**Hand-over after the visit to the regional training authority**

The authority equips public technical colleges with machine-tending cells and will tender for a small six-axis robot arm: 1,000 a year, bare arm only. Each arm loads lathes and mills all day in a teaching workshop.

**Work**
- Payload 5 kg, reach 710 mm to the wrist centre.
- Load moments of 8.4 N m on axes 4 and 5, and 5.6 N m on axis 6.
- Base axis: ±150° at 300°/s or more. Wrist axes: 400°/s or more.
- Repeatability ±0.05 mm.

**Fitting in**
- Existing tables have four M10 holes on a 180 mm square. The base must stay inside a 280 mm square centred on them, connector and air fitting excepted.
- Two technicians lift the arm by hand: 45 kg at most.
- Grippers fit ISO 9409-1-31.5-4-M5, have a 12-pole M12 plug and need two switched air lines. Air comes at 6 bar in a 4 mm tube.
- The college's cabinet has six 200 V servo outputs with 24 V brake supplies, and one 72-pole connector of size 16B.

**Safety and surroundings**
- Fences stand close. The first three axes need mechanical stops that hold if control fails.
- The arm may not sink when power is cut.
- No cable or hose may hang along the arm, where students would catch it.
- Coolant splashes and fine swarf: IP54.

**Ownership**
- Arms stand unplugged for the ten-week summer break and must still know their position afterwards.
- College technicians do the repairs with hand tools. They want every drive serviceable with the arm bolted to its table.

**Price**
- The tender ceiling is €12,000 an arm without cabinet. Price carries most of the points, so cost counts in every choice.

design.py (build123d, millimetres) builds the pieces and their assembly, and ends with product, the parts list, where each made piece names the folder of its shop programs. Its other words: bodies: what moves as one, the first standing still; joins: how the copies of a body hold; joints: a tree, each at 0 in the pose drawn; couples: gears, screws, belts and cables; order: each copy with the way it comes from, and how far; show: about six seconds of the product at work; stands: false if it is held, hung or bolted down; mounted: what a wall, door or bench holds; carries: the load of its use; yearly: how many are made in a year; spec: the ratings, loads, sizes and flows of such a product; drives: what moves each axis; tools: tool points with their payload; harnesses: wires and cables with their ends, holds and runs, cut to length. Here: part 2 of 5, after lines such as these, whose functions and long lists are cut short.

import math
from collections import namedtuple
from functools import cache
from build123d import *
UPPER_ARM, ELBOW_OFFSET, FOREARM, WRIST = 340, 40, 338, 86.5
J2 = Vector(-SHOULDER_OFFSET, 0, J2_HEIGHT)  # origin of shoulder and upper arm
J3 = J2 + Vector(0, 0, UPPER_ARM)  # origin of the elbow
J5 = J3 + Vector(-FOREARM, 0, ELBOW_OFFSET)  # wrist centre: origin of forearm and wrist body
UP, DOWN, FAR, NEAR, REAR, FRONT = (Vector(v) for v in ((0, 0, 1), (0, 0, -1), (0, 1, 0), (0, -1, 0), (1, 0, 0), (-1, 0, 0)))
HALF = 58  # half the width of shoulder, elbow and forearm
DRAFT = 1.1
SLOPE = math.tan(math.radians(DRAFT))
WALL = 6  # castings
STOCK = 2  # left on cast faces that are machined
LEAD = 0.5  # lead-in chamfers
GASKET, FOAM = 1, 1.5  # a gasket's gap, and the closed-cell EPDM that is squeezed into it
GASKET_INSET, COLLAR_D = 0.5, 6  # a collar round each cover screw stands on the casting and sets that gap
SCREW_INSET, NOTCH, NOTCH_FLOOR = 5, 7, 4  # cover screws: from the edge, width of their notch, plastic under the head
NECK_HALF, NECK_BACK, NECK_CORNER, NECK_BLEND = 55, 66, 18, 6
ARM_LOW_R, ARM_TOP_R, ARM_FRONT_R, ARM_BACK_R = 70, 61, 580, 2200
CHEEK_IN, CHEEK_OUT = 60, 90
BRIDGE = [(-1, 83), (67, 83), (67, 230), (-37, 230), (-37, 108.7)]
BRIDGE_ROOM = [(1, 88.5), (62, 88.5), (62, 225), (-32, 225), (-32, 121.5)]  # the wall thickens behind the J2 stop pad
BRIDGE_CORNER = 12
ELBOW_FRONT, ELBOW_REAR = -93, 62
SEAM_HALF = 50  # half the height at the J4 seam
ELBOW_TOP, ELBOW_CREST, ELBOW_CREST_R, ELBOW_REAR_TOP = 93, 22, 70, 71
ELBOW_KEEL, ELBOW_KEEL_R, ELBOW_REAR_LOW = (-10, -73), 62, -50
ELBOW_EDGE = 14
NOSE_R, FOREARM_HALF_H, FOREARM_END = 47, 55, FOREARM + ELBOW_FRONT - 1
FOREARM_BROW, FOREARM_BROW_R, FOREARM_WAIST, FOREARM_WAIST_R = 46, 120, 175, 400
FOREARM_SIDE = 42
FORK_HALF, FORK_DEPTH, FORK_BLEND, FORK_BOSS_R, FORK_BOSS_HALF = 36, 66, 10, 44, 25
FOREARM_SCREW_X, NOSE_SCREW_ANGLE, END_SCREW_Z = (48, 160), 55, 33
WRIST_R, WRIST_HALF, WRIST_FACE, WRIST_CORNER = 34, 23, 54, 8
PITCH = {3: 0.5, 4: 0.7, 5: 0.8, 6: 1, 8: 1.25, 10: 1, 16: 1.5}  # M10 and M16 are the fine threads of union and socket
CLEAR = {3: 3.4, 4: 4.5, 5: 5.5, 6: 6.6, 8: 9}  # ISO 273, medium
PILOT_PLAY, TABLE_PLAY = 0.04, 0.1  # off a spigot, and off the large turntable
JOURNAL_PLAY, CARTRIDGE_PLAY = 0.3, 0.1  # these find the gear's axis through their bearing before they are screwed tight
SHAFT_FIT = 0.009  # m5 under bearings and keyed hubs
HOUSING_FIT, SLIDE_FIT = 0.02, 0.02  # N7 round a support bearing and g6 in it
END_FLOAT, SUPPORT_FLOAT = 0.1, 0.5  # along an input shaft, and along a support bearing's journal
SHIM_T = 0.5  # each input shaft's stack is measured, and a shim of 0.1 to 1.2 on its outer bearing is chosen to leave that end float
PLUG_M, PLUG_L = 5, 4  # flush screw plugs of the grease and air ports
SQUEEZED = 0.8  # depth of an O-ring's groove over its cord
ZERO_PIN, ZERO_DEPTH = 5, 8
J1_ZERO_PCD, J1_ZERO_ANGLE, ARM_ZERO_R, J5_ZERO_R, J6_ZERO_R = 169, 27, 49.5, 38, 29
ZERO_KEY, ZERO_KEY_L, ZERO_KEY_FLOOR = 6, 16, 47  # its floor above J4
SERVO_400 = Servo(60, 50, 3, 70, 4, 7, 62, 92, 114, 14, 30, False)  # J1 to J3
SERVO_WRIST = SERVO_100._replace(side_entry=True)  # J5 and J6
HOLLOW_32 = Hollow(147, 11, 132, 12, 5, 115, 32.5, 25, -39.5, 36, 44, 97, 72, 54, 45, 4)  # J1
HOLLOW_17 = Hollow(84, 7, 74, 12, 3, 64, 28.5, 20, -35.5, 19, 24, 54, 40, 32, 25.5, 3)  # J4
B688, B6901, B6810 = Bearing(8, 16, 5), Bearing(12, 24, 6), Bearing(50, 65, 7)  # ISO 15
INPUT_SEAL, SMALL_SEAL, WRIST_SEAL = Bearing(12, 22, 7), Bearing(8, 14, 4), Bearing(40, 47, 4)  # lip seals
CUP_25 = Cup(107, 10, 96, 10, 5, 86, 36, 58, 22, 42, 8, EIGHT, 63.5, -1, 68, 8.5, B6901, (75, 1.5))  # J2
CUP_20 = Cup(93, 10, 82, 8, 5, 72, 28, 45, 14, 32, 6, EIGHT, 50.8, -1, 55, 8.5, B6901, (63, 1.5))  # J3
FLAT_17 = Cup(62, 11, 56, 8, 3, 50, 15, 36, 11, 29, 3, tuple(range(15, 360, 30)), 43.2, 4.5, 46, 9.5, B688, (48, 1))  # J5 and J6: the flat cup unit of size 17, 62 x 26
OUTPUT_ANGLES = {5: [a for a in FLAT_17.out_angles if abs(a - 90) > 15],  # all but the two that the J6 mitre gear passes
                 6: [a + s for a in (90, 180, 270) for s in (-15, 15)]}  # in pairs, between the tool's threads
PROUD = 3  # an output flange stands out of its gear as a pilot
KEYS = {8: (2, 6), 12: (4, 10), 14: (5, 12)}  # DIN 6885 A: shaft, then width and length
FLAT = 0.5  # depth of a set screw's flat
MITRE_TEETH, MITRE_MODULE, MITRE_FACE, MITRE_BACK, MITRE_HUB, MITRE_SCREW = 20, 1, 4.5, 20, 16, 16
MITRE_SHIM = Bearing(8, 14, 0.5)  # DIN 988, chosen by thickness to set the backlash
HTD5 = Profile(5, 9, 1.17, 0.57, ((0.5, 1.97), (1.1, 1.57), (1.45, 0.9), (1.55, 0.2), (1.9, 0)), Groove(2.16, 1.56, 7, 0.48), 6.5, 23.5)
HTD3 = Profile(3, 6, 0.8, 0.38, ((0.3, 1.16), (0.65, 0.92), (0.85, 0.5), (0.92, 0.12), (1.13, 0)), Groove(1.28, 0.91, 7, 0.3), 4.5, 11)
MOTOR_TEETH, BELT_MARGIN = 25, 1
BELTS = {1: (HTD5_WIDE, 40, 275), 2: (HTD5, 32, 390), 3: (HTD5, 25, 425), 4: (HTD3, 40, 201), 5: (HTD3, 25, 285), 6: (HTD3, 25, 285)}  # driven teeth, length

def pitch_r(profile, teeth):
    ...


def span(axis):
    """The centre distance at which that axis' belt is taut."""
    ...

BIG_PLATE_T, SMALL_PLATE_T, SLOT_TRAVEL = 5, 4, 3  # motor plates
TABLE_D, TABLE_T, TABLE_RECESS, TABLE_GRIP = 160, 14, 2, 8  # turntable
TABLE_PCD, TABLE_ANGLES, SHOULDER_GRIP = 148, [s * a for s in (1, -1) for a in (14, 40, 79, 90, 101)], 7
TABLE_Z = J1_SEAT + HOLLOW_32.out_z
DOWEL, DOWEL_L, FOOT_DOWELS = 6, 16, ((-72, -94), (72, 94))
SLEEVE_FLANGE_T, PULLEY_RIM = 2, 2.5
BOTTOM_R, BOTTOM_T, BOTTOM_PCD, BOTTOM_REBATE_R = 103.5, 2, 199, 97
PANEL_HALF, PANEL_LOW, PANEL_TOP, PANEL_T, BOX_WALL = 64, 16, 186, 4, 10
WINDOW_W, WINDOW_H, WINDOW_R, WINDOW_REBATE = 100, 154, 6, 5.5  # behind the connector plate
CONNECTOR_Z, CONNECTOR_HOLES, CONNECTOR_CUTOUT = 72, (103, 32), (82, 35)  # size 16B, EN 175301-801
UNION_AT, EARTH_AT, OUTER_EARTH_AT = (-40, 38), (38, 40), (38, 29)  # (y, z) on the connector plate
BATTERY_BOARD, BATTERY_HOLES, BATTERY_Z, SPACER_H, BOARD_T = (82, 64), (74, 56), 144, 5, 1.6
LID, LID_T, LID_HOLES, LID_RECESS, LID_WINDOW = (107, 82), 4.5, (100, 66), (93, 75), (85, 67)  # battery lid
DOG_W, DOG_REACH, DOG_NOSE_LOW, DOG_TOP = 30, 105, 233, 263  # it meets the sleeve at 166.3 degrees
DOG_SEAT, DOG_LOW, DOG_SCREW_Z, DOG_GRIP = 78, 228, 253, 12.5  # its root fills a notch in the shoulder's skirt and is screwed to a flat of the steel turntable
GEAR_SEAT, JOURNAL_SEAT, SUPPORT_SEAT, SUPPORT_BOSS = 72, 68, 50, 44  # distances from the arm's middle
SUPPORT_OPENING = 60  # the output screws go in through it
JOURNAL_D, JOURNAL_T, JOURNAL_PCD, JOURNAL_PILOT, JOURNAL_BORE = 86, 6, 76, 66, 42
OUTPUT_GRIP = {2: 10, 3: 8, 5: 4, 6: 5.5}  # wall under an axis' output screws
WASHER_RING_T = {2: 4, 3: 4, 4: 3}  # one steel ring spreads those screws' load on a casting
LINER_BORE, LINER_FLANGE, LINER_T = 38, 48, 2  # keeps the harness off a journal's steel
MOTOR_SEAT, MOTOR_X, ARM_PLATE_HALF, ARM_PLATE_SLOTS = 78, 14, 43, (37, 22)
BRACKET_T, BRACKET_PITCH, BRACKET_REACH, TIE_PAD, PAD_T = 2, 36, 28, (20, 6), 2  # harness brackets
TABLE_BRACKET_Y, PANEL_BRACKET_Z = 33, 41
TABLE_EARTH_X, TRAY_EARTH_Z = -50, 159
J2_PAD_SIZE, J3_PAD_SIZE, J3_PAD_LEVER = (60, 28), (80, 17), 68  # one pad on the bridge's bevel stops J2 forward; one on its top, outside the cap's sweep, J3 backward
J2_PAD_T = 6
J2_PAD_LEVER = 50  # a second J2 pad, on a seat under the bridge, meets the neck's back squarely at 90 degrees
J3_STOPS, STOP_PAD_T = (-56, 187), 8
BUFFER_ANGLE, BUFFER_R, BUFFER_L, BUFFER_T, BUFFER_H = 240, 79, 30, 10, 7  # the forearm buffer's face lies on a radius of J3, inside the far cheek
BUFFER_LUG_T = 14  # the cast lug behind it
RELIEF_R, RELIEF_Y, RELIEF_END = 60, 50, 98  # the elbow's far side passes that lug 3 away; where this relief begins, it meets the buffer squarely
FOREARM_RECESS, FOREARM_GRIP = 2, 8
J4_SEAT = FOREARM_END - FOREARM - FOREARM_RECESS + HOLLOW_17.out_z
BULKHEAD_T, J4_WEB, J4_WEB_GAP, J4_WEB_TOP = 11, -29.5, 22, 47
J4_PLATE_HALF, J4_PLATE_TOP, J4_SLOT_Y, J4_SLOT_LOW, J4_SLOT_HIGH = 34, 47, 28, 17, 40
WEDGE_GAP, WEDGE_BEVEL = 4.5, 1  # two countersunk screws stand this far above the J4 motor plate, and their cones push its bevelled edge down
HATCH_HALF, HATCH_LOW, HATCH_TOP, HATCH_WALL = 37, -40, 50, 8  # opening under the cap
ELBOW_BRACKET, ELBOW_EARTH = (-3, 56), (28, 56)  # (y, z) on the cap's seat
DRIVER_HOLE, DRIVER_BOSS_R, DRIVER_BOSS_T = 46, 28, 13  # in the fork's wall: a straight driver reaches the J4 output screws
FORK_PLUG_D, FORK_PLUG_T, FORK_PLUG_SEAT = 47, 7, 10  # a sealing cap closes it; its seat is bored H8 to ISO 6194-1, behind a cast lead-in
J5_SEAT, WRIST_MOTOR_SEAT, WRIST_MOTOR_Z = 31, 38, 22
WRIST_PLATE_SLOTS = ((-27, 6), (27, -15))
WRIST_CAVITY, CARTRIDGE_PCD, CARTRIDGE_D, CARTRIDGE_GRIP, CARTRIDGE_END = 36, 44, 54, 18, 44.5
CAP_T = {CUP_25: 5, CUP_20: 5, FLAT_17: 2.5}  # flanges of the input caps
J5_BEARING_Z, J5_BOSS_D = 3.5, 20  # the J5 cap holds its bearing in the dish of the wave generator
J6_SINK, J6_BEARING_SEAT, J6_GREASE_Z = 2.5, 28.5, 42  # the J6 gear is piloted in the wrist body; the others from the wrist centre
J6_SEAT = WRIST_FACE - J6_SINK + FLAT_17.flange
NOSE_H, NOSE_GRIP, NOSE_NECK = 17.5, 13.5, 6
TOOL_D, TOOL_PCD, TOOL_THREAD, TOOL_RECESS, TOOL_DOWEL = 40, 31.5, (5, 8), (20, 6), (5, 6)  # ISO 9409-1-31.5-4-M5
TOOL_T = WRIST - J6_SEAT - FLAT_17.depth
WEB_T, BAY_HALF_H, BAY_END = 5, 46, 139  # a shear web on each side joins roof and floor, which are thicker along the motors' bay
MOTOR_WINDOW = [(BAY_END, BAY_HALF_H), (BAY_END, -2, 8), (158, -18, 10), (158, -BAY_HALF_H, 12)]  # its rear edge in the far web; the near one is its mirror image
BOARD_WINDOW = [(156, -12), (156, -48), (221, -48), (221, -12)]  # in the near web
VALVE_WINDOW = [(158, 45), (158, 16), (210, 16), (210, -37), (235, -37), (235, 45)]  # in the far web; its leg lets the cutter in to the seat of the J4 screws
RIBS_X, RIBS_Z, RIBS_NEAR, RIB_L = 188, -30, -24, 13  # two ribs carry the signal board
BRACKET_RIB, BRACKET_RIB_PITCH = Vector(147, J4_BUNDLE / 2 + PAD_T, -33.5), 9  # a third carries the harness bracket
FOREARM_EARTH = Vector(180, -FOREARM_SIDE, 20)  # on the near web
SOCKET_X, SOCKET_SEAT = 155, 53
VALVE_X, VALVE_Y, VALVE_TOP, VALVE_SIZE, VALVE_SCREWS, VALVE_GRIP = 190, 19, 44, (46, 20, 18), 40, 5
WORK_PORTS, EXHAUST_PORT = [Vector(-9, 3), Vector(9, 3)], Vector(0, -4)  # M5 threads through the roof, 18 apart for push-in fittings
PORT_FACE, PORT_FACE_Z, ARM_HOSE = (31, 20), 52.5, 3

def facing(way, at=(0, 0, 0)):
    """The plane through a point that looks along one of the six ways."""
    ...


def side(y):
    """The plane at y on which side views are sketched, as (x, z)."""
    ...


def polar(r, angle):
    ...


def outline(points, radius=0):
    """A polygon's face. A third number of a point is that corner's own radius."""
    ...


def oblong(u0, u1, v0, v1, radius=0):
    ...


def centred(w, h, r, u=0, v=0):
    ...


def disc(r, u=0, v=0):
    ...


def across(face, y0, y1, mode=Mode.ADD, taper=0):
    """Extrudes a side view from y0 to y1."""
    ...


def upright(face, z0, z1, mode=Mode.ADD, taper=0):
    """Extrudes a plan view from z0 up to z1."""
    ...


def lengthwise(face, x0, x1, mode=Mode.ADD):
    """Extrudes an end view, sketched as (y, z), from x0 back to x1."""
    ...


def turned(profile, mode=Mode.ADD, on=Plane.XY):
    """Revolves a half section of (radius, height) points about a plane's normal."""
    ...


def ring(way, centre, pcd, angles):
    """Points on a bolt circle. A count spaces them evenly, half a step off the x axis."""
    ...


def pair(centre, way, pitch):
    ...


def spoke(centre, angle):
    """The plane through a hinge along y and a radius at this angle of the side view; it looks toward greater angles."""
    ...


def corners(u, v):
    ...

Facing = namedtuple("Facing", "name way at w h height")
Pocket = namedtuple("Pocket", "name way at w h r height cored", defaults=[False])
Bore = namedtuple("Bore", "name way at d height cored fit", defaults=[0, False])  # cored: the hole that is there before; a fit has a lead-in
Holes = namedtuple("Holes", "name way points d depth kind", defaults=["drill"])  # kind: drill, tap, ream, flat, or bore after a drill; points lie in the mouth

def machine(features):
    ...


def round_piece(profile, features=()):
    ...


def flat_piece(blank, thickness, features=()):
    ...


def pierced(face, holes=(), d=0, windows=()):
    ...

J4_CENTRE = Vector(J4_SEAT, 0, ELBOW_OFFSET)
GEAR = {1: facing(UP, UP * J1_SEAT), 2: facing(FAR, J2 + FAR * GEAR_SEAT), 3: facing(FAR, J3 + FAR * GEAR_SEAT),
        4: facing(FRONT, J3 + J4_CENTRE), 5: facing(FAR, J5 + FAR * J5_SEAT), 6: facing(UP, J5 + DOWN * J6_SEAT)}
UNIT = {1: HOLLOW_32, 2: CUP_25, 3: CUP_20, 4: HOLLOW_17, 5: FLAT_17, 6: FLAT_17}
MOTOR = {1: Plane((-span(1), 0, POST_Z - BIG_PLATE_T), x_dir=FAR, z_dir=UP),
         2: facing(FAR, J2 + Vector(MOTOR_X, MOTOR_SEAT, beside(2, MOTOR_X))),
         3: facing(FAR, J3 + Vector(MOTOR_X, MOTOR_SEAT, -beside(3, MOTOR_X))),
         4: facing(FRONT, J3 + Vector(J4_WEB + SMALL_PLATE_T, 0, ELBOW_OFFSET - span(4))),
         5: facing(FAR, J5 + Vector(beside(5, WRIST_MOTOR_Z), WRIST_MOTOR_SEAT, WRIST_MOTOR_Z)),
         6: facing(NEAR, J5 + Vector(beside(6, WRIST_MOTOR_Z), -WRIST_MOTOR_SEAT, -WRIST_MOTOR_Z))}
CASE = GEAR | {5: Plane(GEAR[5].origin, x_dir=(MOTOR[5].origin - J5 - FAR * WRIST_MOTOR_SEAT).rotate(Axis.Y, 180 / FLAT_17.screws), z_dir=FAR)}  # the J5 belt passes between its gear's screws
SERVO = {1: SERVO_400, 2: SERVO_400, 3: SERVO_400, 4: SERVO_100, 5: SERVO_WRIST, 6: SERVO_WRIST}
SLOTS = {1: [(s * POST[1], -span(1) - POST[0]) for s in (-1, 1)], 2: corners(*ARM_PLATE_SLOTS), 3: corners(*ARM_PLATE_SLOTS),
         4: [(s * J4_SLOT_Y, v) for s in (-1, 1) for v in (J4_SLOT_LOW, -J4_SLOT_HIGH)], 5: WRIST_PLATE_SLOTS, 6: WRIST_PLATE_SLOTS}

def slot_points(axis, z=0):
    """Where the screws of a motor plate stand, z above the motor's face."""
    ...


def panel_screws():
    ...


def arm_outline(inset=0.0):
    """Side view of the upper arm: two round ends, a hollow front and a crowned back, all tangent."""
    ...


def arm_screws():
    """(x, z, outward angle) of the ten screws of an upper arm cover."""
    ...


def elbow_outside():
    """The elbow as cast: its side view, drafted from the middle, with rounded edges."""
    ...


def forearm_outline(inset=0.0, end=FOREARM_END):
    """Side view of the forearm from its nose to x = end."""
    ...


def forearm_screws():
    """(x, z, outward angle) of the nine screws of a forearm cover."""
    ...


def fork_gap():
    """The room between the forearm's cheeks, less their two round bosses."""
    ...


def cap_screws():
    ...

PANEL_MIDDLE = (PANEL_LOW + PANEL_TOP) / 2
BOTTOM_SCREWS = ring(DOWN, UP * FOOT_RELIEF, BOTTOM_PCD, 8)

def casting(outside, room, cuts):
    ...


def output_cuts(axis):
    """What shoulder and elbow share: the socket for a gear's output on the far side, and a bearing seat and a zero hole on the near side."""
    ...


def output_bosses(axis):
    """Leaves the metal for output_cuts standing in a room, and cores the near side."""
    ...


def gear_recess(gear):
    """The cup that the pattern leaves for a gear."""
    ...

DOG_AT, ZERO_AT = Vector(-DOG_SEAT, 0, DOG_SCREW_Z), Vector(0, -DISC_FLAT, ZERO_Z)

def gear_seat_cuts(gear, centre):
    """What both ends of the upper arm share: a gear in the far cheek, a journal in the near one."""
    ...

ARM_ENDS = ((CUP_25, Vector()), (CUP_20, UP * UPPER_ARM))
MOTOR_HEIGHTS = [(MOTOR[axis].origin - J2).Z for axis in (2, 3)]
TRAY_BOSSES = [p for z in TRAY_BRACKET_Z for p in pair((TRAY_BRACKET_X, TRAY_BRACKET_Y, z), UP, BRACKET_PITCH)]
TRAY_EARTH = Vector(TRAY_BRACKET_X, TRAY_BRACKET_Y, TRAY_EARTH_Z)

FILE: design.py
J2_PAD_SEAT = Plane((J2_PAD_LEVER, 0, NECK_BACK + J2_PAD_T), x_dir=FAR, z_dir=DOWN)
BUFFER_FACE = spoke(UP * UPPER_ARM + FAR * (CHEEK_IN - BUFFER_H / 2), BUFFER_ANGLE)
ROOF_SLOPE = math.degrees(math.atan2(ELBOW_TOP - ELBOW_OFFSET - SEAM_HALF - 1, ELBOW_CREST - ELBOW_FRONT))
ROOF_AT_STOP = spoke(UP * UPPER_ARM, ROOF_SLOPE - J3_STOPS[1])
J3_PAD_SEAT = Plane(ROOF_AT_STOP.from_local_coords((-J3_PAD_LEVER, 0, ELBOW_TOP - polar(ELBOW_CREST, ROOF_SLOPE)[1] + STOP_PAD_T)), x_dir=FAR, z_dir=-ROOF_AT_STOP.z_dir)
UPPER_ARM_CUTS = [
    *[Facing("rim", way, way * CHEEK_OUT + UP * (UPPER_ARM / 2), 2 * ARM_LOW_R + 10, UPPER_ARM + 2 * ARM_LOW_R + 4, STOCK) for way in (FAR, NEAR)],
    *[cut for gear, centre in ARM_ENDS for cut in gear_seat_cuts(gear, centre)],
    *[Holes("cover screws", way, [Vector(x, 0, z) + way * CHEEK_OUT for x, z, _ in arm_screws()], 3, 8, "tap") for way in (FAR, NEAR)],
    Pocket("motor seats", FAR, (MOTOR_X, MOTOR_SEAT, sum(MOTOR_HEIGHTS) / 2), 2 * ARM_PLATE_HALF + 2, MOTOR_HEIGHTS[1] - MOTOR_HEIGHTS[0] + SERVO_400.frame + 8, 7, STOCK),
    Holes("motor plate screws", FAR, [p - J2 for axis in (2, 3) for p in slot_points(axis)], 4, 12, "tap"),
    Holes("bracket and earth bosses", NEAR, [p + NEAR * STOCK for p in (*TRAY_BOSSES, TRAY_EARTH)], 12, STOCK, "flat"),
    Holes("bracket screws", NEAR, TRAY_BOSSES, 3, 7, "tap"),
    Holes("earth screw", NEAR, [TRAY_EARTH], 4, 7.1, "tap"),
]


@cache
def upper_arm_outside():
    """Two cheeks and the bridge between them, with the seats of the J2 back stop and both J3 stops, as cast."""
    with BuildPart() as arm:
        for s in (1, -1):
            across(arm_outline(-SLOPE * (CHEEK_OUT - CHEEK_IN)), s * CHEEK_IN, s * (CHEEK_OUT + STOCK), taper=DRAFT)
        across(outline(BRIDGE, BRIDGE_CORNER), -CHEEK_IN, CHEEK_IN)
        fillet([e for f in arm.faces().filter_by(Plane.XZ) for wire in f.inner_wires() for e in wire.edges()], 3)
        extrude(BUFFER_FACE.offset(BUFFER_T) * oblong(BUFFER_R - BUFFER_L / 2, BUFFER_R + BUFFER_L / 2, -BUFFER_H / 2, BUFFER_H, 1), BUFFER_LUG_T)
        extrude(J2_PAD_SEAT * centred(J2_PAD_SIZE[0] + 4, J2_PAD_SIZE[1] + 2, 3), J2_PAD_SEAT.origin.Z - BRIDGE[1][1] - BRIDGE_CORNER)
        fillet(arm.edges(Select.NEW), 3)
        extrude(J3_PAD_SEAT * centred(J3_PAD_SIZE[0] + 4, J3_PAD_SIZE[1] + 2, 3), -BRIDGE_CORNER)
    return arm.part


@cache
def arm_tray(s):
    """The hollow of the far (1) or near (-1) cheek."""
    floor, rim = s * (CHEEK_IN + WALL), s * (CHEEK_OUT + STOCK)
    with BuildPart() as tray:
        across(arm_outline(WALL - 1), floor, rim)
        fillet(tray.faces().sort_by(Axis.Y)[0 if s > 0 else -1].edges(), 3)
        for x, z, _ in arm_screws():
            across(disc(SCREW_INSET - 0.5, x, z), floor, rim, Mode.SUBTRACT)
        for gear, centre in ARM_ENDS:
            boss, seat, bore = (gear.od, GEAR_SEAT, gear.body) if s > 0 else (JOURNAL_D, JOURNAL_SEAT, JOURNAL_PILOT)
            across(disc(boss / 2, 0, centre.Z), floor, s * (seat + STOCK), Mode.SUBTRACT)
            across(disc(bore / 2 - STOCK, 0, centre.Z), s * CHEEK_IN, rim)
    return tray.part


@cache
def upper_arm_room():
    ledge, half = MOTOR_SEAT - 10, SERVO_400.frame / 2 + 2
    with BuildPart() as room:
        add([arm_tray(1), arm_tray(-1)])
        across(oblong(-ARM_LOW_R, ARM_LOW_R, BRIDGE[1][1], BRIDGE[2][1]), CHEEK_IN, MOTOR_SEAT + STOCK, Mode.SUBTRACT)  # motor deck
        across(outline(BRIDGE_ROOM, BRIDGE_CORNER - WALL + 1), -ledge, ledge)
        across(oblong(MOTOR_X - half, MOTOR_X + half, MOTOR_HEIGHTS[0] - half, MOTOR_HEIGHTS[1] + half, 6), ledge - STOCK, CHEEK_OUT)
        for z in MOTOR_HEIGHTS:  # the motors' sockets pass here
            across(oblong(MOTOR_X, MOTOR_X + half + 10, z - 16, z + 16, 3), ledge, CHEEK_OUT)
        for p in (*TRAY_BOSSES, TRAY_EARTH):
            across(oblong(p.X, ARM_LOW_R, p.Z - 2, p.Z + 2), -CHEEK_IN - WALL + 1, p.Y + 3, Mode.SUBTRACT)
            across(disc(4.5, p.X, p.Z), -CHEEK_IN - WALL + 1, p.Y - STOCK, Mode.SUBTRACT)
    return room.part


def make_upper_arm():
    return casting(upper_arm_outside(), upper_arm_room(), UPPER_ARM_CUTS)


# ================================================================ elbow
ELBOW_BRACKET_SCREWS = pair((ELBOW_REAR, *ELBOW_BRACKET), FAR, BRACKET_PITCH)
WEDGES = pair((J4_WEB, 0, ELBOW_OFFSET - span(4) + J4_PLATE_TOP + WEDGE_GAP), FAR, 2 * J4_SLOT_Y)
ELBOW_CUTS = [
    *output_cuts(3),
    Pocket("zero keyway", UP, (ELBOW_FRONT, 0, ELBOW_OFFSET + ZERO_KEY_FLOOR), ZERO_KEY_L, ZERO_KEY, 2.9, 5),
    Facing("J4 seam", FRONT, (ELBOW_FRONT, 0, ELBOW_OFFSET), 2 * HALF + 4, 2 * SEAM_HALF + 10, 2 * STOCK),
    Bore("gear flange seat", FRONT, J4_CENTRE, HOLLOW_17.od + 2, J4_SEAT - ELBOW_FRONT, HOLLOW_17.body - 2 * STOCK),
    Bore("gear bore", FRONT, J4_CENTRE + REAR * (BULKHEAD_T + 1), HOLLOW_17.body, BULKHEAD_T + 1, HOLLOW_17.body - 2 * STOCK, True),
    Holes("gear screws", FRONT, ring(FRONT, J4_CENTRE, HOLLOW_17.pcd, HOLLOW_17.screws), 3, BULKHEAD_T + 1, "tap"),
    Facing("cap seat", REAR, (ELBOW_REAR, 0, 10), 2 * HALF + 4, ELBOW_REAR_TOP - ELBOW_REAR_LOW + 10, 2 * STOCK),
    Pocket("motor seat", REAR, (J4_WEB, 0, (HATCH_LOW + HATCH_TOP) / 2), 2 * J4_PLATE_HALF + 3, HATCH_TOP - HATCH_LOW - 2, 11, STOCK),
    Holes("motor plate screws", REAR, [p - J3 for p in slot_points(4, SMALL_PLATE_T)], 4, HATCH_WALL + 2, "tap"),
    Holes("wedge screws", REAR, WEDGES, 6, HATCH_WALL + 2, "tap"),
    Holes("cap and bracket screws", REAR, [(ELBOW_REAR, y, z) for y, z, _ in cap_screws()] + ELBOW_BRACKET_SCREWS, 3, HATCH_WALL + 1, "tap"),
    Holes("earth screw", REAR, [(ELBOW_REAR, *ELBOW_EARTH)], 4, HATCH_WALL + 1.5, "tap"),
]


@cache
def elbow_relief(wall=0):
    first, last, floor = BUFFER_ANGLE + J3_STOPS[0], RELIEF_END + 360, RELIEF_Y - wall
    fan = outline([(0, 0), *[polar(1.5 * ELBOW_TOP, first - wall + (last - first + 2 * wall) * k / 4) for k in range(5)]])
    with BuildPart() as relief:
        across(fan, HALF, floor, taper=DRAFT)
        across(disc(RELIEF_R - wall), floor, HALF, Mode.SUBTRACT, DRAFT)
    return relief.part


@cache
def elbow_room():
    middle = section(elbow_outside(), side(-HALF / 2), mode=Mode.PRIVATE).face()
    view = Face(side(-HALF / 2).to_local_coords(middle).outer_wire().offset_2d(-WALL))
    on_j4 = facing(REAR, UP * ELBOW_OFFSET)
    with BuildPart() as room:
        across(view, WALL - HALF, HALF - WALL)
        lengthwise(oblong(-HALF, HALF, -ELBOW_TOP, ELBOW_TOP), J4_SEAT + BULKHEAD_T, ELBOW_REAR - HATCH_WALL, Mode.INTERSECT)
        fillet([e for f in room.faces().filter_by(Plane.XZ) for e in f.edges() if e.bounding_box().size.X > 0.1], ELBOW_EDGE - WALL)
        for s in (-1, 1):  # webs for the motor plate, each side of the belt
            lengthwise(oblong(s * J4_WEB_GAP, s * HALF, -ELBOW_TOP, J4_WEB_TOP, 4), J4_WEB - HATCH_WALL, J4_WEB + STOCK, Mode.SUBTRACT)
        add(elbow_relief(WALL - 1), mode=Mode.SUBTRACT)
        output_bosses(3)
        mouth, bore, front = HOLLOW_17.od / 2 - 1, HOLLOW_17.body / 2 - STOCK, ELBOW_FRONT - 2 * STOCK
        turned([(0, front), (mouth, front), (mouth, J4_SEAT - STOCK, 3), (bore, J4_SEAT - STOCK), (bore, J4_SEAT + BULKHEAD_T), (0, J4_SEAT + BULKHEAD_T)], on=on_j4)
        lengthwise(oblong(-HATCH_HALF, HATCH_HALF, HATCH_LOW, HATCH_TOP, 10), ELBOW_REAR - HATCH_WALL, ELBOW_REAR + 2 * STOCK)
    return room.part


def make_elbow():
    return casting(elbow_outside(), [elbow_room(), gear_recess(CUP_20), elbow_relief()], ELBOW_CUTS)


# ================================================================ forearm
J4_FACE = FOREARM_END - FOREARM_RECESS
VALVE_AT, PORT_FACE_AT = Vector(VALVE_X, VALVE_Y, VALVE_TOP), Vector(VALVE_X, VALVE_Y, PORT_FACE_Z)
RIB_SCREWS = {1: pair(BRACKET_RIB, UP, BRACKET_RIB_PITCH), -1: pair((RIBS_X, RIBS_NEAR, RIBS_Z), REAR, BRACKET_PITCH)}


def sleeve_sizes(gear):
    """Outside, bore and flange of the cable sleeve in a hollow gear."""
    return gear.bore - 2, round(0.87 * (gear.bore - 2)), gear.shaft + 8


def forearm_side_cuts(way, axis):
    return [
        Facing("side", way, way * FOREARM_SIDE + REAR * (FOREARM_END - NOSE_R) / 2, FOREARM_END + NOSE_R + 10, 2 * FOREARM_HALF_H + 4, STOCK),
        Pocket("motor seat", way, MOTOR[axis].origin - J5, 69, SERVO_WRIST.frame + 6, 4, FOREARM_SIDE - WRIST_MOTOR_SEAT),
        Holes("motor plate screws", way, [p - J5 for p in slot_points(axis)], 4, 10, "tap"),
        Holes("cover screws", way, [Vector(x, 0, z) + way * FOREARM_SIDE for x, z, _ in forearm_screws()], 3, 7.5, "tap"),
        Holes("rib ends", way, [p + way * STOCK for p in RIB_SCREWS[way.Y]], 12, STOCK, "flat"),
        Holes("rib screws", way, RIB_SCREWS[way.Y], 3, 8, "tap"),
    ]

FOREARM_CUTS = [
    *forearm_side_cuts(FAR, 5),
    Bore("gear flange seat", FAR, FAR * J5_SEAT, FLAT_17.od + 2, FOREARM_SIDE - J5_SEAT, FLAT_17.body - 2 * STOCK),
    Bore("gear bore", FAR, FAR * (FORK_BOSS_HALF - 1), FLAT_17.body, J5_SEAT - FORK_BOSS_HALF + 1, FLAT_17.body - 2 * STOCK, True),
    Holes("gear screws", FAR, [CASE[5].from_local_coords(p) - J5 for p in ring(UP, Vector(), FLAT_17.pcd, FLAT_17.screws)], 3, J5_SEAT - FORK_BOSS_HALF + 1.5, "tap"),
    *forearm_side_cuts(NEAR, 6),
    Bore("support bearing seat", NEAR, NEAR * J5_SEAT, B6810.od - HOUSING_FIT, FOREARM_SIDE - J5_SEAT, SUPPORT_OPENING - 2 * STOCK, True),
    Bore("opening", NEAR, NEAR * (FORK_BOSS_HALF - 1), SUPPORT_OPENING, J5_SEAT - FORK_BOSS_HALF + 1, SUPPORT_OPENING - 2 * STOCK),
    Holes("zero hole", NEAR, [NEAR * FOREARM_SIDE + DOWN * J5_ZERO_R], ZERO_PIN, FOREARM_SIDE - FORK_BOSS_HALF + 1, "ream"),
    Holes("earth screw", NEAR, [FOREARM_EARTH], 4, 2 * WEB_T + 1.5, "tap"),
    Pocket("seat of the J4 screws", FAR, (J4_FACE - FOREARM_GRIP - 11, -26, 0), 22, 72, 10.5, 52),
    Pocket("valve seat", FAR, VALVE_AT + Vector(0, -11, -7), VALVE_SIZE[0] + 16, 14, 6.5, 22),
    Facing("J4 seam", REAR, REAR * FOREARM_END, 2 * FOREARM_SIDE + 6, 2 * SEAM_HALF + 8, 2 * STOCK),
    Bore("output pilot", REAR, REAR * J4_FACE, HOLLOW_17.out_d, FOREARM_RECESS, 0, True),
    Bore("sleeve flange seat", REAR, REAR * (J4_FACE - SLEEVE_FLANGE_T), sleeve_sizes(HOLLOW_17)[2] + 1, SLEEVE_FLANGE_T),
    Bore("sleeve bore", REAR, REAR * (J4_FACE - FOREARM_GRIP - 1), sleeve_sizes(HOLLOW_17)[0], FOREARM_GRIP - SLEEVE_FLANGE_T + 1, 0, True),
    Holes("output screws", REAR, ring(REAR, REAR * J4_FACE, HOLLOW_17.out_pcd, HOLLOW_17.screws), CLEAR[3], FOREARM_GRIP + 1),
    Holes("driver hole", FRONT, [REAR * FORK_DEPTH], DRIVER_HOLE, DRIVER_BOSS_T + 1, "flat"),
    Holes("fork plug seat", FRONT, [REAR * FORK_DEPTH], FORK_PLUG_D, FORK_PLUG_SEAT, "bore"),
    Bore("socket seat", UP, (SOCKET_X, 0, SOCKET_SEAT), 24, 4),
    Holes("socket thread", UP, [(SOCKET_X, 0, SOCKET_SEAT)], 16, SOCKET_SEAT - VALVE_TOP + 3.5, "tap"),
    Pocket("zero keyway", UP, (FOREARM_END, 0, ZERO_KEY_FLOOR), ZERO_KEY_L, ZERO_KEY, 2.9, 5),
    Pocket("port face", UP, PORT_FACE_AT, *PORT_FACE, 4.5, 3.5),
    Holes("air ports", UP, [PORT_FACE_AT + p for p in (*WORK_PORTS, EXHAUST_PORT)], PLUG_M, PORT_FACE_Z - VALVE_TOP + 1.5, "tap"),
    Holes("valve screw heads", UP, pair(VALVE_AT + UP * 12, REAR, VALVE_SCREWS), 6.5, 12 - VALVE_GRIP, "flat"),
    Holes("valve screws", UP, pair(VALVE_AT + UP * VALVE_GRIP, REAR, VALVE_SCREWS), CLEAR[3], VALVE_GRIP + 1),
]


@cache
def forearm_outside():
    with BuildPart() as forearm:
        for s in (1, -1):
            across(forearm_outline(-SLOPE * FOREARM_SIDE, FOREARM_END + STOCK + 1), 0, s * (FOREARM_SIDE + STOCK), taper=DRAFT)
    return forearm.part


@cache
def forearm_room():
    """The room between the two webs, and their windows."""
    inner, wide, front, back = FOREARM_SIDE - WEB_T, FOREARM_SIDE + STOCK, FORK_DEPTH + WALL, J4_FACE - FOREARM_GRIP + 1
    with BuildPart() as room:
        across(forearm_outline(WALL - 1), -wide, wide)
        across(oblong(front, back, -FOREARM_HALF_H, FOREARM_HALF_H), -wide, wide, Mode.INTERSECT)
        for s in (1, -1):
            across(outline([(FORK_DEPTH, s * BAY_HALF_H), (BAY_END, s * BAY_HALF_H), (FOREARM_WAIST, s * FOREARM_HALF_H), (FORK_DEPTH, s * FOREARM_HALF_H)]), -wide, wide, Mode.SUBTRACT)
        fillet([e for e in room.edges().filter_by(Axis.Y) if not front + 1 < e.center().X < back - 1], 5)
        for s, axis, window in ((1, 5, VALVE_WINDOW), (-1, 6, BOARD_WINDOW)):
            bay = outline([(x, s * z, *r) for x, z, *r in (*MOTOR_WINDOW, (FORK_DEPTH, -BAY_HALF_H), (FORK_DEPTH, BAY_HALF_H))])
            across(pierced(forearm_outline(), windows=[bay, outline(window, 4)]), s * inner, s * wide, Mode.SUBTRACT)
            across(disc(SCREW_INSET - 0.5, FOREARM_SCREW_X[1], s * (FOREARM_HALF_H - SCREW_INSET)), -wide, wide, Mode.SUBTRACT)
            ahead, behind = (p - J5 for p in slot_points(axis))  # two lugs for each motor plate
            across(oblong(FORK_DEPTH, ahead.X + 5, ahead.Z - 7, ahead.Z + 7, 3), s * (WRIST_MOTOR_SEAT - 8), s * (WRIST_MOTOR_SEAT + STOCK), Mode.SUBTRACT)
            across(oblong(behind.X - 5, BAY_END + WALL, behind.Z - s * 5.5, s * FOREARM_HALF_H, 3), s * (WRIST_MOTOR_SEAT - 8), s * (WRIST_MOTOR_SEAT + STOCK), Mode.SUBTRACT)
        lengthwise(disc(HOLLOW_17.out_pcd / 2 + 4), back - 1 - STOCK, back, Mode.SUBTRACT)
        for p in RIB_SCREWS[-1]:
            across(oblong(p.X - 3, p.X + 3, -FOREARM_HALF_H, RIBS_Z), RIBS_NEAR + 3, RIBS_NEAR + RIB_L, Mode.SUBTRACT)
            across(disc(3.5, p.X, RIBS_Z), RIBS_NEAR - STOCK, RIBS_NEAR + RIB_L, Mode.SUBTRACT)
        (x, y, low), (_, _, high) = RIB_SCREWS[1]
        across(oblong(x - 3, x + 3, -FOREARM_HALF_H, low), y - RIB_L, y - 2, Mode.SUBTRACT)
        across(oblong(x - 3.5, x + 3.5, low - 3.5, high + 3.5, 3), y - RIB_L, y + STOCK, Mode.SUBTRACT)
        upright(disc(13, SOCKET_X), VALVE_TOP, FOREARM_HALF_H, Mode.SUBTRACT)
        upright(centred(VALVE_SIZE[0] + 2, VALVE_SIZE[1], 3, VALVE_X, VALVE_Y), VALVE_TOP - STOCK, FOREARM_HALF_H, Mode.SUBTRACT)
        across(disc(WALL, FOREARM_EARTH.X, FOREARM_EARTH.Z), -inner, WEB_T - inner, Mode.SUBTRACT)
        cored, boss = DRIVER_HOLE / 2 - STOCK, FORK_DEPTH + DRIVER_BOSS_T
        lengthwise(disc(DRIVER_BOSS_R), front, boss, Mode.SUBTRACT)
        turned([(0, FORK_DEPTH), (FORK_PLUG_D / 2 + 1.5, FORK_DEPTH), (cored, front), (cored, boss), (0, boss)], on=facing(REAR))
    return room.part


@cache
def fork_room():
    """The fork's gap with the cored holes of both cheeks."""
    with BuildPart() as room:
        add(fork_gap())
        for way, small, large in ((FAR, FLAT_17.body, FLAT_17.od + 2), (NEAR, SUPPORT_OPENING, B6810.od)):
            small, large, step = small / 2 - STOCK, large / 2 - STOCK, J5_SEAT + STOCK
            turned([(0, 0), (small, 0), (small, step), (large, step), (large, FOREARM_SIDE + STOCK), (0, FOREARM_SIDE + STOCK)], on=facing(way))
    return room.part


def make_forearm():
    return casting(forearm_outside(), [forearm_room(), fork_room()], FOREARM_CUTS)


# ================================================================ wrist body
J5_FACE = J5_SEAT - FLAT_17.depth
# The mitre gears run in the same grease as the strain wave gears. Their room has an inlet and a vent; the third port serves the J6 gear
WRIST_PORTS = [facing(way, way * WRIST_R + DOWN * z) for way, z in ((FRONT, 0), (REAR, 0), (REAR, J6_GREASE_Z))]
WRIST_CUTS = [
    *[Bore("relief for the fork's boss", way, way * WRIST_HALF, 2 * FORK_BOSS_R + 4, WRIST_R - WRIST_HALF) for way in (FAR, NEAR)],
    Bore("room for the gear", FAR, FAR * (J5_FACE + PROUD - 1), FLAT_17.body + 2, WRIST_HALF - J5_FACE - PROUD + 1),
    Bore("output pilot", FAR, FAR * J5_FACE, FLAT_17.out_d, PROUD - 1, 0, True),
    Holes("output screws", FAR, ring(FAR, FAR * J5_FACE, FLAT_17.out_pcd, OUTPUT_ANGLES[5]), CLEAR[3], OUTPUT_GRIP[5] + 1),
    Bore("O-ring recess", NEAR, NEAR * (WRIST_HALF - SQUEEZED), WRIST_CAVITY + 2.6, SQUEEZED),
    Bore("mitre gear room", NEAR, FAR * (J5_FACE - OUTPUT_GRIP[5]), WRIST_CAVITY, WRIST_HALF + J5_FACE - OUTPUT_GRIP[5], 0, True),
    Holes("cartridge screws", NEAR, ring(NEAR, NEAR * WRIST_HALF, CARTRIDGE_PCD, 4), 3, 8, "tap"),
    Holes("zero hole", NEAR, [NEAR * WRIST_HALF + DOWN * J5_ZERO_R], ZERO_PIN, ZERO_DEPTH - 1, "ream"),
    Bore("J6 gear pilot", DOWN, DOWN * (WRIST_FACE - J6_SINK), FLAT_17.od, J6_SINK, 0, True),
    Bore("bearing seat", DOWN, DOWN * J6_BEARING_SEAT, B6901.od, WRIST_FACE - J6_SINK - J6_BEARING_SEAT, 0, True),
    Bore("seal seat", DOWN, DOWN * 13, INPUT_SEAL.od, J6_BEARING_SEAT - 13),
    Holes("J6 gear screws", DOWN, ring(DOWN, DOWN * (WRIST_FACE - J6_SINK), FLAT_17.pcd, FLAT_17.screws), 3, 8, "tap"),
    *[Holes("grease port", p.z_dir, [p.origin], PLUG_M - PITCH[PLUG_M], WRIST_R - B6901.od / 2 + 1) for p in WRIST_PORTS],
    *[Holes("grease plug", p.z_dir, [p.origin], PLUG_M, PLUG_L + 2, "tap") for p in WRIST_PORTS],
]


def wrist_view():
    with BuildSketch() as view:
        Circle(WRIST_R)
        Rectangle(2 * WRIST_R, WRIST_FACE, align=(Align.CENTER, Align.MAX))
    return view.face()


def wrist_plan():
    return oblong(-WRIST_R, WRIST_R, -WRIST_R, WRIST_R, WRIST_CORNER)


def make_wrist_body():
    with BuildPart() as wrist:
        across(wrist_view(), -WRIST_R, WRIST_R)
        upright(wrist_plan(), -WRIST_FACE, WRIST_FACE, Mode.INTERSECT)
        machine(WRIST_CUTS)
    return wrist.part


# ================================================================ turned pieces: half sections as (radius, height)
def steps(outer, inner=(), edge=0.3):
    """The half section of a stepped round piece with broken edges. Each step is (diameter, from, to), from the bottom up."""
    points = [(d / 2, z) for d, *ends in outer for z in ends] + ([(d / 2, z) for d, *ends in inner for z in ends] or [(0, outer[0][1]), (0, outer[-1][2])])[::-1]
    profile = []
    for before, p, after in zip([points[-1], *points], points, [*points[1:], points[0]]):
        a, b = Vector(p) - Vector(before), Vector(after) - Vector(p)
        sharp = p[0] > 0 and a.cross(b).Z > 0
        profile += [tuple(Vector(p) + v.normalized() * edge)[:2] for v in (-a, b)] if sharp else [p]
    return profile


def turntable_section():
    sleeve, _, flange = sleeve_sizes(HOLLOW_32)
    return steps([(TABLE_D - TABLE_PLAY, -TABLE_RECESS, TABLE_T)], [(HOLLOW_32.out_d, -TABLE_RECESS, 0), (flange + 1, 0, SLEEVE_FLANGE_T), (sleeve, SLEEVE_FLANGE_T, TABLE_T)], LEAD)


TURNTABLE_CUTS = [
    Holes("counterbores", UP, ring(UP, UP * TABLE_T, HOLLOW_32.out_pcd, HOLLOW_32.screws), 10, TABLE_T - TABLE_GRIP, "flat"),
    Holes("output screws", UP, ring(UP, UP * TABLE_GRIP, HOLLOW_32.out_pcd, HOLLOW_32.screws), CLEAR[5], TABLE_GRIP + 0.5),
    Holes("shoulder screws", UP, ring(UP, UP * TABLE_T, TABLE_PCD, TABLE_ANGLES), 5, 11, "tap"),
    Holes("dowel", UP, ring(UP, UP * TABLE_T, TABLE_PCD, [0]), DOWEL, DOWEL_L / 2, "ream"),
    Holes("bracket screws", UP, pair((0, TABLE_BRACKET_Y, TABLE_T), REAR, BRACKET_PITCH), 3, 7, "tap"),
    Holes("earth screw", UP, [(TABLE_EARTH_X, 0, TABLE_T)], 4, 7.1, "tap"),
    Facing("dog seat", FRONT, DOG_AT - UP * TABLE_Z, 2 * DOG_W, 2 * TABLE_T, TABLE_D / 2 - DOG_SEAT),
    Holes("dog screw", FRONT, [DOG_AT - UP * TABLE_Z], 8, 15, "tap"),
]


def make_turntable():
    return round_piece(turntable_section(), TURNTABLE_CUTS)


def pulley_length(axis):
    """How far a hollow pulley reaches beyond its gear's input end."""
    profile = BELTS[axis][0]
    belt = GEAR[axis].to_local_coords(MOTOR[axis].offset(profile.reach).origin).Z
    return round(UNIT[axis].input_z - belt + profile.width / 2 + BELT_MARGIN, 1)


def sleeve_section(axis, wall):
    """z = 0 is the gear's output face; the stub above the flange is pressed into a wall of the next link."""
    gear = UNIT[axis]
    d, bore, flange = sleeve_sizes(gear)
    end = gear.input_z - gear.out_z - pulley_length(axis) - gear.input_m - 2
    return steps([(d, end, 0), (flange, 0, SLEEVE_FLANGE_T), (d + 0.09, SLEEVE_FLANGE_T, wall)], [(bore, end, wall)])


def make_j1_sleeve():
    return round_piece(sleeve_section(1, TABLE_T))


def make_j4_sleeve():
    return round_piece(sleeve_section(4, FOREARM_GRIP))


def tip_r(profile, teeth):
    return round(pitch_r(profile, teeth) - profile.land, 2)


def groove_flank(profile, teeth):
    """One side of the groove on the x axis: the centre of its root, both ends of its flank, the centre of the tip's radius and where that meets the rim."""
    g, rim = profile.groove, tip_r(profile, teeth)
    along, out, root = Vector(polar(1, g.flank)), Vector(polar(1, g.flank + 90)), REAR * (rim - g.depth + g.root_r)
    beside_root = root + out * (g.root_r + g.tip_r)
    tip = beside_root + along * (math.sqrt((rim - g.tip_r) ** 2 - beside_root.dot(out) ** 2) - beside_root.dot(along))
    return root, root + out * g.root_r, tip - out * g.tip_r, tip, tip.normalized() * rim


def cut_teeth(profile, teeth, z0, z1):
    g, (root, low, high, _, rim) = profile.groove, groove_flank(profile, teeth)
    with BuildSketch() as groove:
        with BuildLine():
            Line(low, high)
            RadiusArc(high, rim, -g.tip_r)
            Line(rim, REAR * (rim.X + g.depth))
            mirror(about=Plane.XZ)
            ThreePointArc(low, root + FRONT * g.root_r, (low.X, -low.Y))
        make_face()
    with BuildSketch() as grooves:
        with PolarLocations(0, teeth):
            add(groove.face())
    upright(grooves.sketch, z0, z1, Mode.SUBTRACT)


def hollow_pulley_section(axis):
    gear, low = UNIT[axis], -pulley_length(axis)
    return steps([(2 * tip_r(*BELTS[axis][:2]), low, PULLEY_RIM)], [(gear.bore, low, 0), (gear.input_d, 0, PULLEY_RIM)])


def hollow_pulley_holes(axis):
    return [Holes("input screws", DOWN, ring(DOWN, DOWN * pulley_length(axis), UNIT[axis].input_pcd, 6), CLEAR[UNIT[axis].input_m], pulley_length(axis) + 0.5)]


def tooth_width(axis):
    return BELTS[axis][0].width + BELT_MARGIN + 0.3


def hollow_pulley(axis):
    with BuildPart() as pulley:
        turned(hollow_pulley_section(axis))
        cut_teeth(*BELTS[axis][:2], -pulley_length(axis), tooth_width(axis) - pulley_length(axis))
        machine(hollow_pulley_holes(axis))
    return pulley.part


def make_j1_pulley():
    return hollow_pulley(1)


def make_j4_pulley():
    return hollow_pulley(4)


def bearing_heights(gear):
    """Lower faces of an input shaft's bearings in the output flange and in the cap, above the gear's seat."""
    return gear.out_t - gear.depth - gear.bearing.b, J5_BEARING_Z if gear is FLAT_17 else gear.recess_z


def cap_section(gear):
    """Above its bearing and shim, the smaller bore takes a lip seal."""
    b, top, low = gear.bearing, gear.flange + CAP_T[gear], bearing_heights(gear)[1]
    shoulder, outer = low + b.b + SHIM_T + END_FLOAT, [(gear.recess_d - PILOT_PLAY, gear.recess_z, gear.flange), (gear.od, gear.flange, top)]
    outer = [(J5_BOSS_D, low, gear.recess_z), *outer] if gear is FLAT_17 else [*outer, (b.od + 12, top, INPUT_SEAL_Z + INPUT_SEAL.b)]
    return steps(outer, [(b.od, low, shoulder), (b.od - 2, shoulder, outer[-1][2])])


def cap_ports(gear):
    """Grease inlet and vent, on each side of the belt."""
    return ring(UP, UP * (gear.flange + CAP_T[gear]), gear.recess_d - 2 * PLUG_M, [67.5, 247.5] if gear is FLAT_17 else [0, 180])


def cap_holes(gear):
    top = gear.flange + CAP_T[gear]
    return [Holes("flange screws", UP, ring(UP, UP * top, gear.pcd, gear.screws), CLEAR[gear.m], CAP_T[gear] + 0.3),
            Holes("grease ports", UP, cap_ports(gear), PLUG_M, top - gear.recess_z + 1.5, "tap")]


def make_j2_cap():
    return round_piece(cap_section(CUP_25), cap_holes(CUP_25))


def make_j3_cap():
    return round_piece(cap_section(CUP_20), cap_holes(CUP_20))


def make_j5_cap():
    return round_piece(cap_section(FLAT_17), cap_holes(FLAT_17))


def wave_hub(gear):
    """The two ends of a wave generator's hub: it lies between the inner bearing and the shaft's collar."""
    return gear.out_t - gear.depth, bearing_heights(gear)[1] - 1


def keyway(d, z):
    w, length = KEYS[d]
    return Pocket("keyway", REAR, (d / 2 - 0.6 * w, 0, z), w, length, w / 2 - 0.05, 0.6 * w)


def screw_flat(d, z):
    return Pocket("flat", REAR, (d / 2 - FLAT, 0, z), d + 4, 4.5, 2, FLAT)


def shaft_section(gear, end):
    d, (inner, outer), collar = gear.bearing.d, bearing_heights(gear), wave_hub(gear)[1]
    return steps([(d + SHAFT_FIT, inner, collar), (1.25 * d, collar, outer), (d + SHAFT_FIT, outer, end)])


MITRE_TOE = 8  # a shaft's end from the wrist centre
ARM_SHAFT_END, INPUT_SEAL_Z = MOTOR_SEAT + SERVO_400.shaft_l - GEAR_SEAT, CUP_25.recess_z + B6901.b + 1
ARM_KEYS = (sum(wave_hub(CUP_25)) / 2, ARM_SHAFT_END - HTD5.middle)
WRIST_KEY, WRIST_PULLEY_END = sum(wave_hub(FLAT_17)) / 2, WRIST_MOTOR_SEAT + SERVO_WRIST.shaft_l
ARM_SHAFT = shaft_section(CUP_25, ARM_SHAFT_END), [keyway(B6901.d, z) for z in ARM_KEYS]
WRIST_BELT, J6_BEARING_Z, J6_SHOULDER = WRIST_MOTOR_SEAT + HTD3.reach, J6_SEAT - J6_BEARING_SEAT - END_FLOAT - SHIM_T - B6901.b, J6_SEAT - MITRE_BACK - MITRE_SHIM.b
J5_SHAFT = shaft_section(FLAT_17, WRIST_PULLEY_END - J5_SEAT), [keyway(B688.d, WRIST_KEY), screw_flat(B688.d, WRIST_BELT - J5_SEAT)]
J6_SHAFT = (steps([(B688.d + SHAFT_FIT, bearing_heights(FLAT_17)[0], wave_hub(FLAT_17)[1]), (1.25 * B6901.d, wave_hub(FLAT_17)[1], J6_BEARING_Z),
                   (B6901.d + SHAFT_FIT, J6_BEARING_Z, J6_SHOULDER), (B688.d + SHAFT_FIT, J6_SHOULDER, J6_SEAT - MITRE_TOE)]),
            [keyway(B688.d, WRIST_KEY), screw_flat(B688.d, J6_SEAT - MITRE_SCREW)])
CROSS_SHAFT = (steps([(B688.d + SHAFT_FIT, MITRE_TOE, MITRE_BACK), (1.25 * B688.d, MITRE_BACK, MITRE_BACK + 1), (B688.d + SHAFT_FIT, MITRE_BACK + 1, WRIST_PULLEY_END)]),
               [screw_flat(B688.d, z) for z in (MITRE_SCREW, WRIST_BELT)])


def make_arm_input_shaft():
    return round_piece(*ARM_SHAFT)


def make_j5_input_shaft():
    return round_piece(*J5_SHAFT)


def make_j6_input_shaft():
    return round_piece(*J6_SHAFT)


def make_cross_shaft():
    return round_piece(*CROSS_SHAFT)


def journal_section():
    end, cheek = SUPPORT_SEAT - JOURNAL_SEAT, CHEEK_IN - JOURNAL_SEAT
    shoulder = end + B6810.b + SUPPORT_FLOAT
    return steps([(B6810.d - SLIDE_FIT, end, shoulder), (B6810.d + 4, shoulder, cheek), (JOURNAL_PILOT - JOURNAL_PLAY, cheek, 0), (JOURNAL_D, 0, JOURNAL_T)], [(JOURNAL_BORE, end, JOURNAL_T)], 0.8)


JOURNAL_HOLES = [Holes("flange screws", UP, ring(UP, UP * JOURNAL_T, JOURNAL_PCD, 6), CLEAR[4], JOURNAL_T + 0.3)]
CROSS_BEARINGS = (MITRE_BACK + 1, CARTRIDGE_END - B688.b)
J5_SEAL_Z, J6_SEAL_Z, CROSS_SEAL_Z = J5_BEARING_Z + B688.b + SHIM_T + 0.3, J6_SEAT - J6_BEARING_SEAT, CROSS_BEARINGS[0] + B688.b + 1  # each lip runs on a hardened track of its shaft


def make_journal():
    return round_piece(journal_section(), JOURNAL_HOLES)


def liner_section():
    """z = 0 is the journal's outer face."""
    end = SUPPORT_SEAT - JOURNAL_SEAT - JOURNAL_T - LINER_T
    return steps([(JOURNAL_BORE + 0.09, end, 0), (LINER_FLANGE, 0, LINER_T)], [(LINER_BORE, end, LINER_T)], 0.8)


def make_journal_liner():
    return round_piece(liner_section())


def cartridge_section():
    (first, second), collar = CROSS_BEARINGS, J5_SEAT + B6810.b + SUPPORT_FLOAT
    return steps([(WRIST_CAVITY - CARTRIDGE_PLAY, first, WRIST_HALF), (B6810.d - SLIDE_FIT, WRIST_HALF, collar), (CARTRIDGE_D, collar, CARTRIDGE_END)],
                 [(B688.od, first, first + B688.b), (B688.od - 2, first + B688.b, second), (B688.od, second, CARTRIDGE_END)])


CARTRIDGE_HEADS = WRIST_HALF + CARTRIDGE_GRIP
CARTRIDGE_HOLES = [Holes("counterbores", UP, ring(UP, UP * CARTRIDGE_END, CARTRIDGE_PCD, 4), 6, CARTRIDGE_END - CARTRIDGE_HEADS, "flat"),
                   Holes("screws", UP, ring(UP, UP * CARTRIDGE_HEADS, CARTRIDGE_PCD, 4), CLEAR[3], CARTRIDGE_GRIP + 0.3)]


def make_cartridge():
    return round_piece(cartridge_section(), CARTRIDGE_HOLES)


def nose_section():
    """It clamps the J6 gear's flange, which shows as a neck between its skirt and the wrist body."""
    seal, top = WRIST_SEAL.b - NOSE_H, J6_SEAT - WRIST_FACE - NOSE_NECK
    return steps([(2 * WRIST_R, -NOSE_H, top)], [(WRIST_SEAL.od, -NOSE_H, seal), (WRIST_SEAL.od - 3, seal, seal + 1), (FLAT_17.body, seal + 1, 0), (FLAT_17.od + 0.5, 0, top)])


NOSE_HOLES = [Holes("counterbores", DOWN, ring(DOWN, DOWN * NOSE_H, FLAT_17.pcd, FLAT_17.screws), 6, NOSE_H - NOSE_GRIP, "flat"),
              Holes("screws", DOWN, ring(DOWN, DOWN * NOSE_GRIP, FLAT_17.pcd, FLAT_17.screws), CLEAR[3], NOSE_GRIP + 0.3),
              Holes("zero hole", DOWN, [(J6_ZERO_R, 0, -NOSE_H)], ZERO_PIN, ZERO_DEPTH, "ream")]


def make_wrist_nose():
    return round_piece(nose_section(), NOSE_HOLES)


def tool_flange_section(coat=0):
    """z = 0 is the tool's face. Pilot and recesses leave room for a coat that is still to come."""
    top = TOOL_T + PROUD / 2
    return steps([(TOOL_D - 2 * coat, 0, top)], [(TOOL_RECESS[0] + 2 * coat, 0, TOOL_RECESS[1]), (0, TOOL_RECESS[1], TOOL_T), (FLAT_17.out_d + 2 * coat, TOOL_T, top)])


TOOL_SINK = TOOL_T - OUTPUT_GRIP[6]
TOOL_FLANGE_HOLES = [
    Holes("counterbores", DOWN, ring(UP, Vector(), FLAT_17.out_pcd, OUTPUT_ANGLES[6]), 6, TOOL_SINK, "flat"),
    Holes("output screws", DOWN, ring(UP, UP * TOOL_SINK, FLAT_17.out_pcd, OUTPUT_ANGLES[6]), CLEAR[3], OUTPUT_GRIP[6] + 0.3),
    Holes("tool screws", DOWN, ring(UP, Vector(), TOOL_PCD, 4), *TOOL_THREAD, "tap"),
    Holes("tool dowel", DOWN, ring(UP, Vector(), TOOL_PCD, [0]), *TOOL_DOWEL, "ream"),
]


def make_tool_flange():
    return round_piece(tool_flange_section(), TOOL_FLANGE_HOLES)


# ================================================================ flat pieces
PULL_EYES = {2: [(s * ARM_PLATE_SLOTS[0], 0) for s in (-1, 1)], 5: [(WRIST_PLATE_SLOTS[1][0], -6)]}

def motor_plate_blank(axis):
    """Screws push the plates of J1 and J4 along their slots. The others lie open, and are drawn by their eyes with twice a strand's tension."""
    servo, half = SERVO[axis], SERVO[axis].frame / 2
    if axis == 1:
        u, v = SLOTS[1][1]
        right = [(u + 8, -half), (u + 8, v + 9), (half, half)]
    elif axis == 4:
        waist, low, high = half + 2, J4_SLOT_LOW, -J4_SLOT_HIGH
        right = [(half - 2, -half - 10), (half - 2, -J4_PLATE_TOP), (J4_PLATE_HALF, -J4_PLATE_TOP), (J4_PLATE_HALF, high + 7), (waist, high + 7), (waist, low - 7), (J4_PLATE_HALF, low - 7), (J4_PLATE_HALF, low + 7)]
    else:
        u, v = (ARM_PLATE_HALF, half) if servo is SERVO_400 else (WRIST_PLATE_SLOTS[1][0] + 6, half + 1)
        right = [(u, -v), (u, v)]
    with BuildSketch() as blank:
        add(outline(right + [(-u, v) for u, v in right[::-1]], 6 if servo is SERVO_400 else 4))
        Circle(servo.pilot / 2 + 0.1, mode=Mode.SUBTRACT)
        if axis in PULL_EYES:
            with Locations(*PULL_EYES[axis]):
                Circle(plate_t(axis) / 2, mode=Mode.SUBTRACT)
        with Locations(*SLOTS[axis]):
            SlotCenterToCenter(SLOT_TRAVEL if axis < 5 else SLOT_TRAVEL - 1, CLEAR[5 if axis == 1 else 4], rotation=90 * (axis < 5), mode=Mode.SUBTRACT)
    return blank.face()


def plate_t(axis):
    return BIG_PLATE_T if SERVO[axis] is SERVO_400 else SMALL_PLATE_T


def motor_plate_holes(axis):
    servo = SERVO[axis]
    return [Holes("motor screws", UP, ring(UP, UP * plate_t(axis), servo.pcd, servo_angles(servo)), 4, plate_t(axis) + 2, "tap")]


def motor_plate(axis):
    return flat_piece(motor_plate_blank(axis), plate_t(axis), motor_plate_holes(axis))


def make_j1_motor_plate():
    return motor_plate(1)


def make_arm_motor_plate():
    return motor_plate(2)


def make_j4_motor_plate():
    with BuildPart() as plate:
        add(motor_plate(4))
        lengthwise(outline([(-J4_PLATE_TOP, 0), (WEDGE_BEVEL - J4_PLATE_TOP, 0), (-J4_PLATE_TOP, WEDGE_BEVEL)]), -J4_PLATE_HALF, J4_PLATE_HALF, Mode.SUBTRACT)
    return plate.part


def make_wrist_motor_plate():
    return motor_plate(5)


def washer_ring_blank(axis):
    pcd, angles, m, *_ = tapped(UNIT[axis])
    half = max(m, 4)
    return pierced(disc(pcd / 2 + half), ring(UP, Vector(), pcd, angles), CLEAR[m], [disc(pcd / 2 - half)])


def make_j2_washer_ring():
    return flat_piece(washer_ring_blank(2), WASHER_RING_T[2])


def make_j3_washer_ring():
    return flat_piece(washer_ring_blank(3), WASHER_RING_T[3])


def make_j4_washer_ring():
    return flat_piece(washer_ring_blank(4), WASHER_RING_T[4])


def on_panel(points, z=0):
    """(y, z) of the base, as points of the connector plate, whose origin is its middle."""
    return [(u, v - PANEL_MIDDLE, z) for u, v in points]


CONNECTOR_SCREWS = [(u, v + CONNECTOR_Z) for u, v in corners(CONNECTOR_HOLES[0] / 2, CONNECTOR_HOLES[1] / 2)]
BATTERY_SCREWS, LID_SCREWS = (corners(w / 2, h / 2) for w, h in (BATTERY_HOLES, LID_HOLES))
PANEL_M3 = [(u, v + BATTERY_Z) for u, v in LID_SCREWS] + [(s * BRACKET_PITCH / 2, PANEL_BRACKET_Z) for s in (-1, 1)]
PANEL_HOLES = [Holes(name, UP, on_panel(points, PANEL_T), m, PANEL_T + 2.5, "tap")
               for name, points, m in (("connector and earth", [*CONNECTOR_SCREWS, EARTH_AT, OUTER_EARTH_AT], 4), ("lid and bracket", PANEL_M3, 3), ("air union", [UNION_AT], 10))]


def connector_plate_blank():
    windows = [centred(*size, 3, 0, z - PANEL_MIDDLE) for size, z in ((CONNECTOR_CUTOUT, CONNECTOR_Z), (LID_WINDOW, BATTERY_Z))]
    return pierced(centred(2 * PANEL_HALF, PANEL_TOP - PANEL_LOW, 5), on_panel(panel_screws()), CLEAR[4], windows)


def make_connector_plate():
    return flat_piece(connector_plate_blank(), PANEL_T, PANEL_HOLES)


LID_CUTS = [Pocket("gasket recess", DOWN, UP * GASKET, *LID_RECESS, 7, GASKET),
            Holes("screws", DOWN, [(*p, 0) for p in LID_SCREWS], CLEAR[3], LID_T + 0.5),
            Holes("board screws", DOWN, [(*p, GASKET) for p in BATTERY_SCREWS], 3, LID_T, "tap")]


def lid_outline():
    return centred(*LID, 4)


def make_battery_lid():
    """It comes off with the battery board on its lead, so the cells are changed with the connector plugged."""
    return flat_piece(lid_outline(), LID_T, LID_CUTS)


def frame(w, h, r, width):
    return pierced(centred(w + 2 * width, h + 2 * width, r + width), windows=[centred(w, h, r)])


def lid_gasket_blank():
    return frame(*LID_WINDOW, 3, (LID_RECESS[0] - LID_WINDOW[0]) / 2 - GASKET_INSET)


def make_lid_gasket():
    return flat_piece(lid_gasket_blank(), FOAM)


def connector_gasket_blank():
    return frame(WINDOW_W, WINDOW_H, WINDOW_R, WINDOW_REBATE - GASKET_INSET)


def make_connector_gasket():
    return flat_piece(connector_gasket_blank(), FOAM)


def bottom_plate_blank():
    return pierced(disc(BOTTOM_R), BOTTOM_SCREWS, CLEAR[3])


def make_bottom_plate():
    return flat_piece(bottom_plate_blank(), BOTTOM_T)
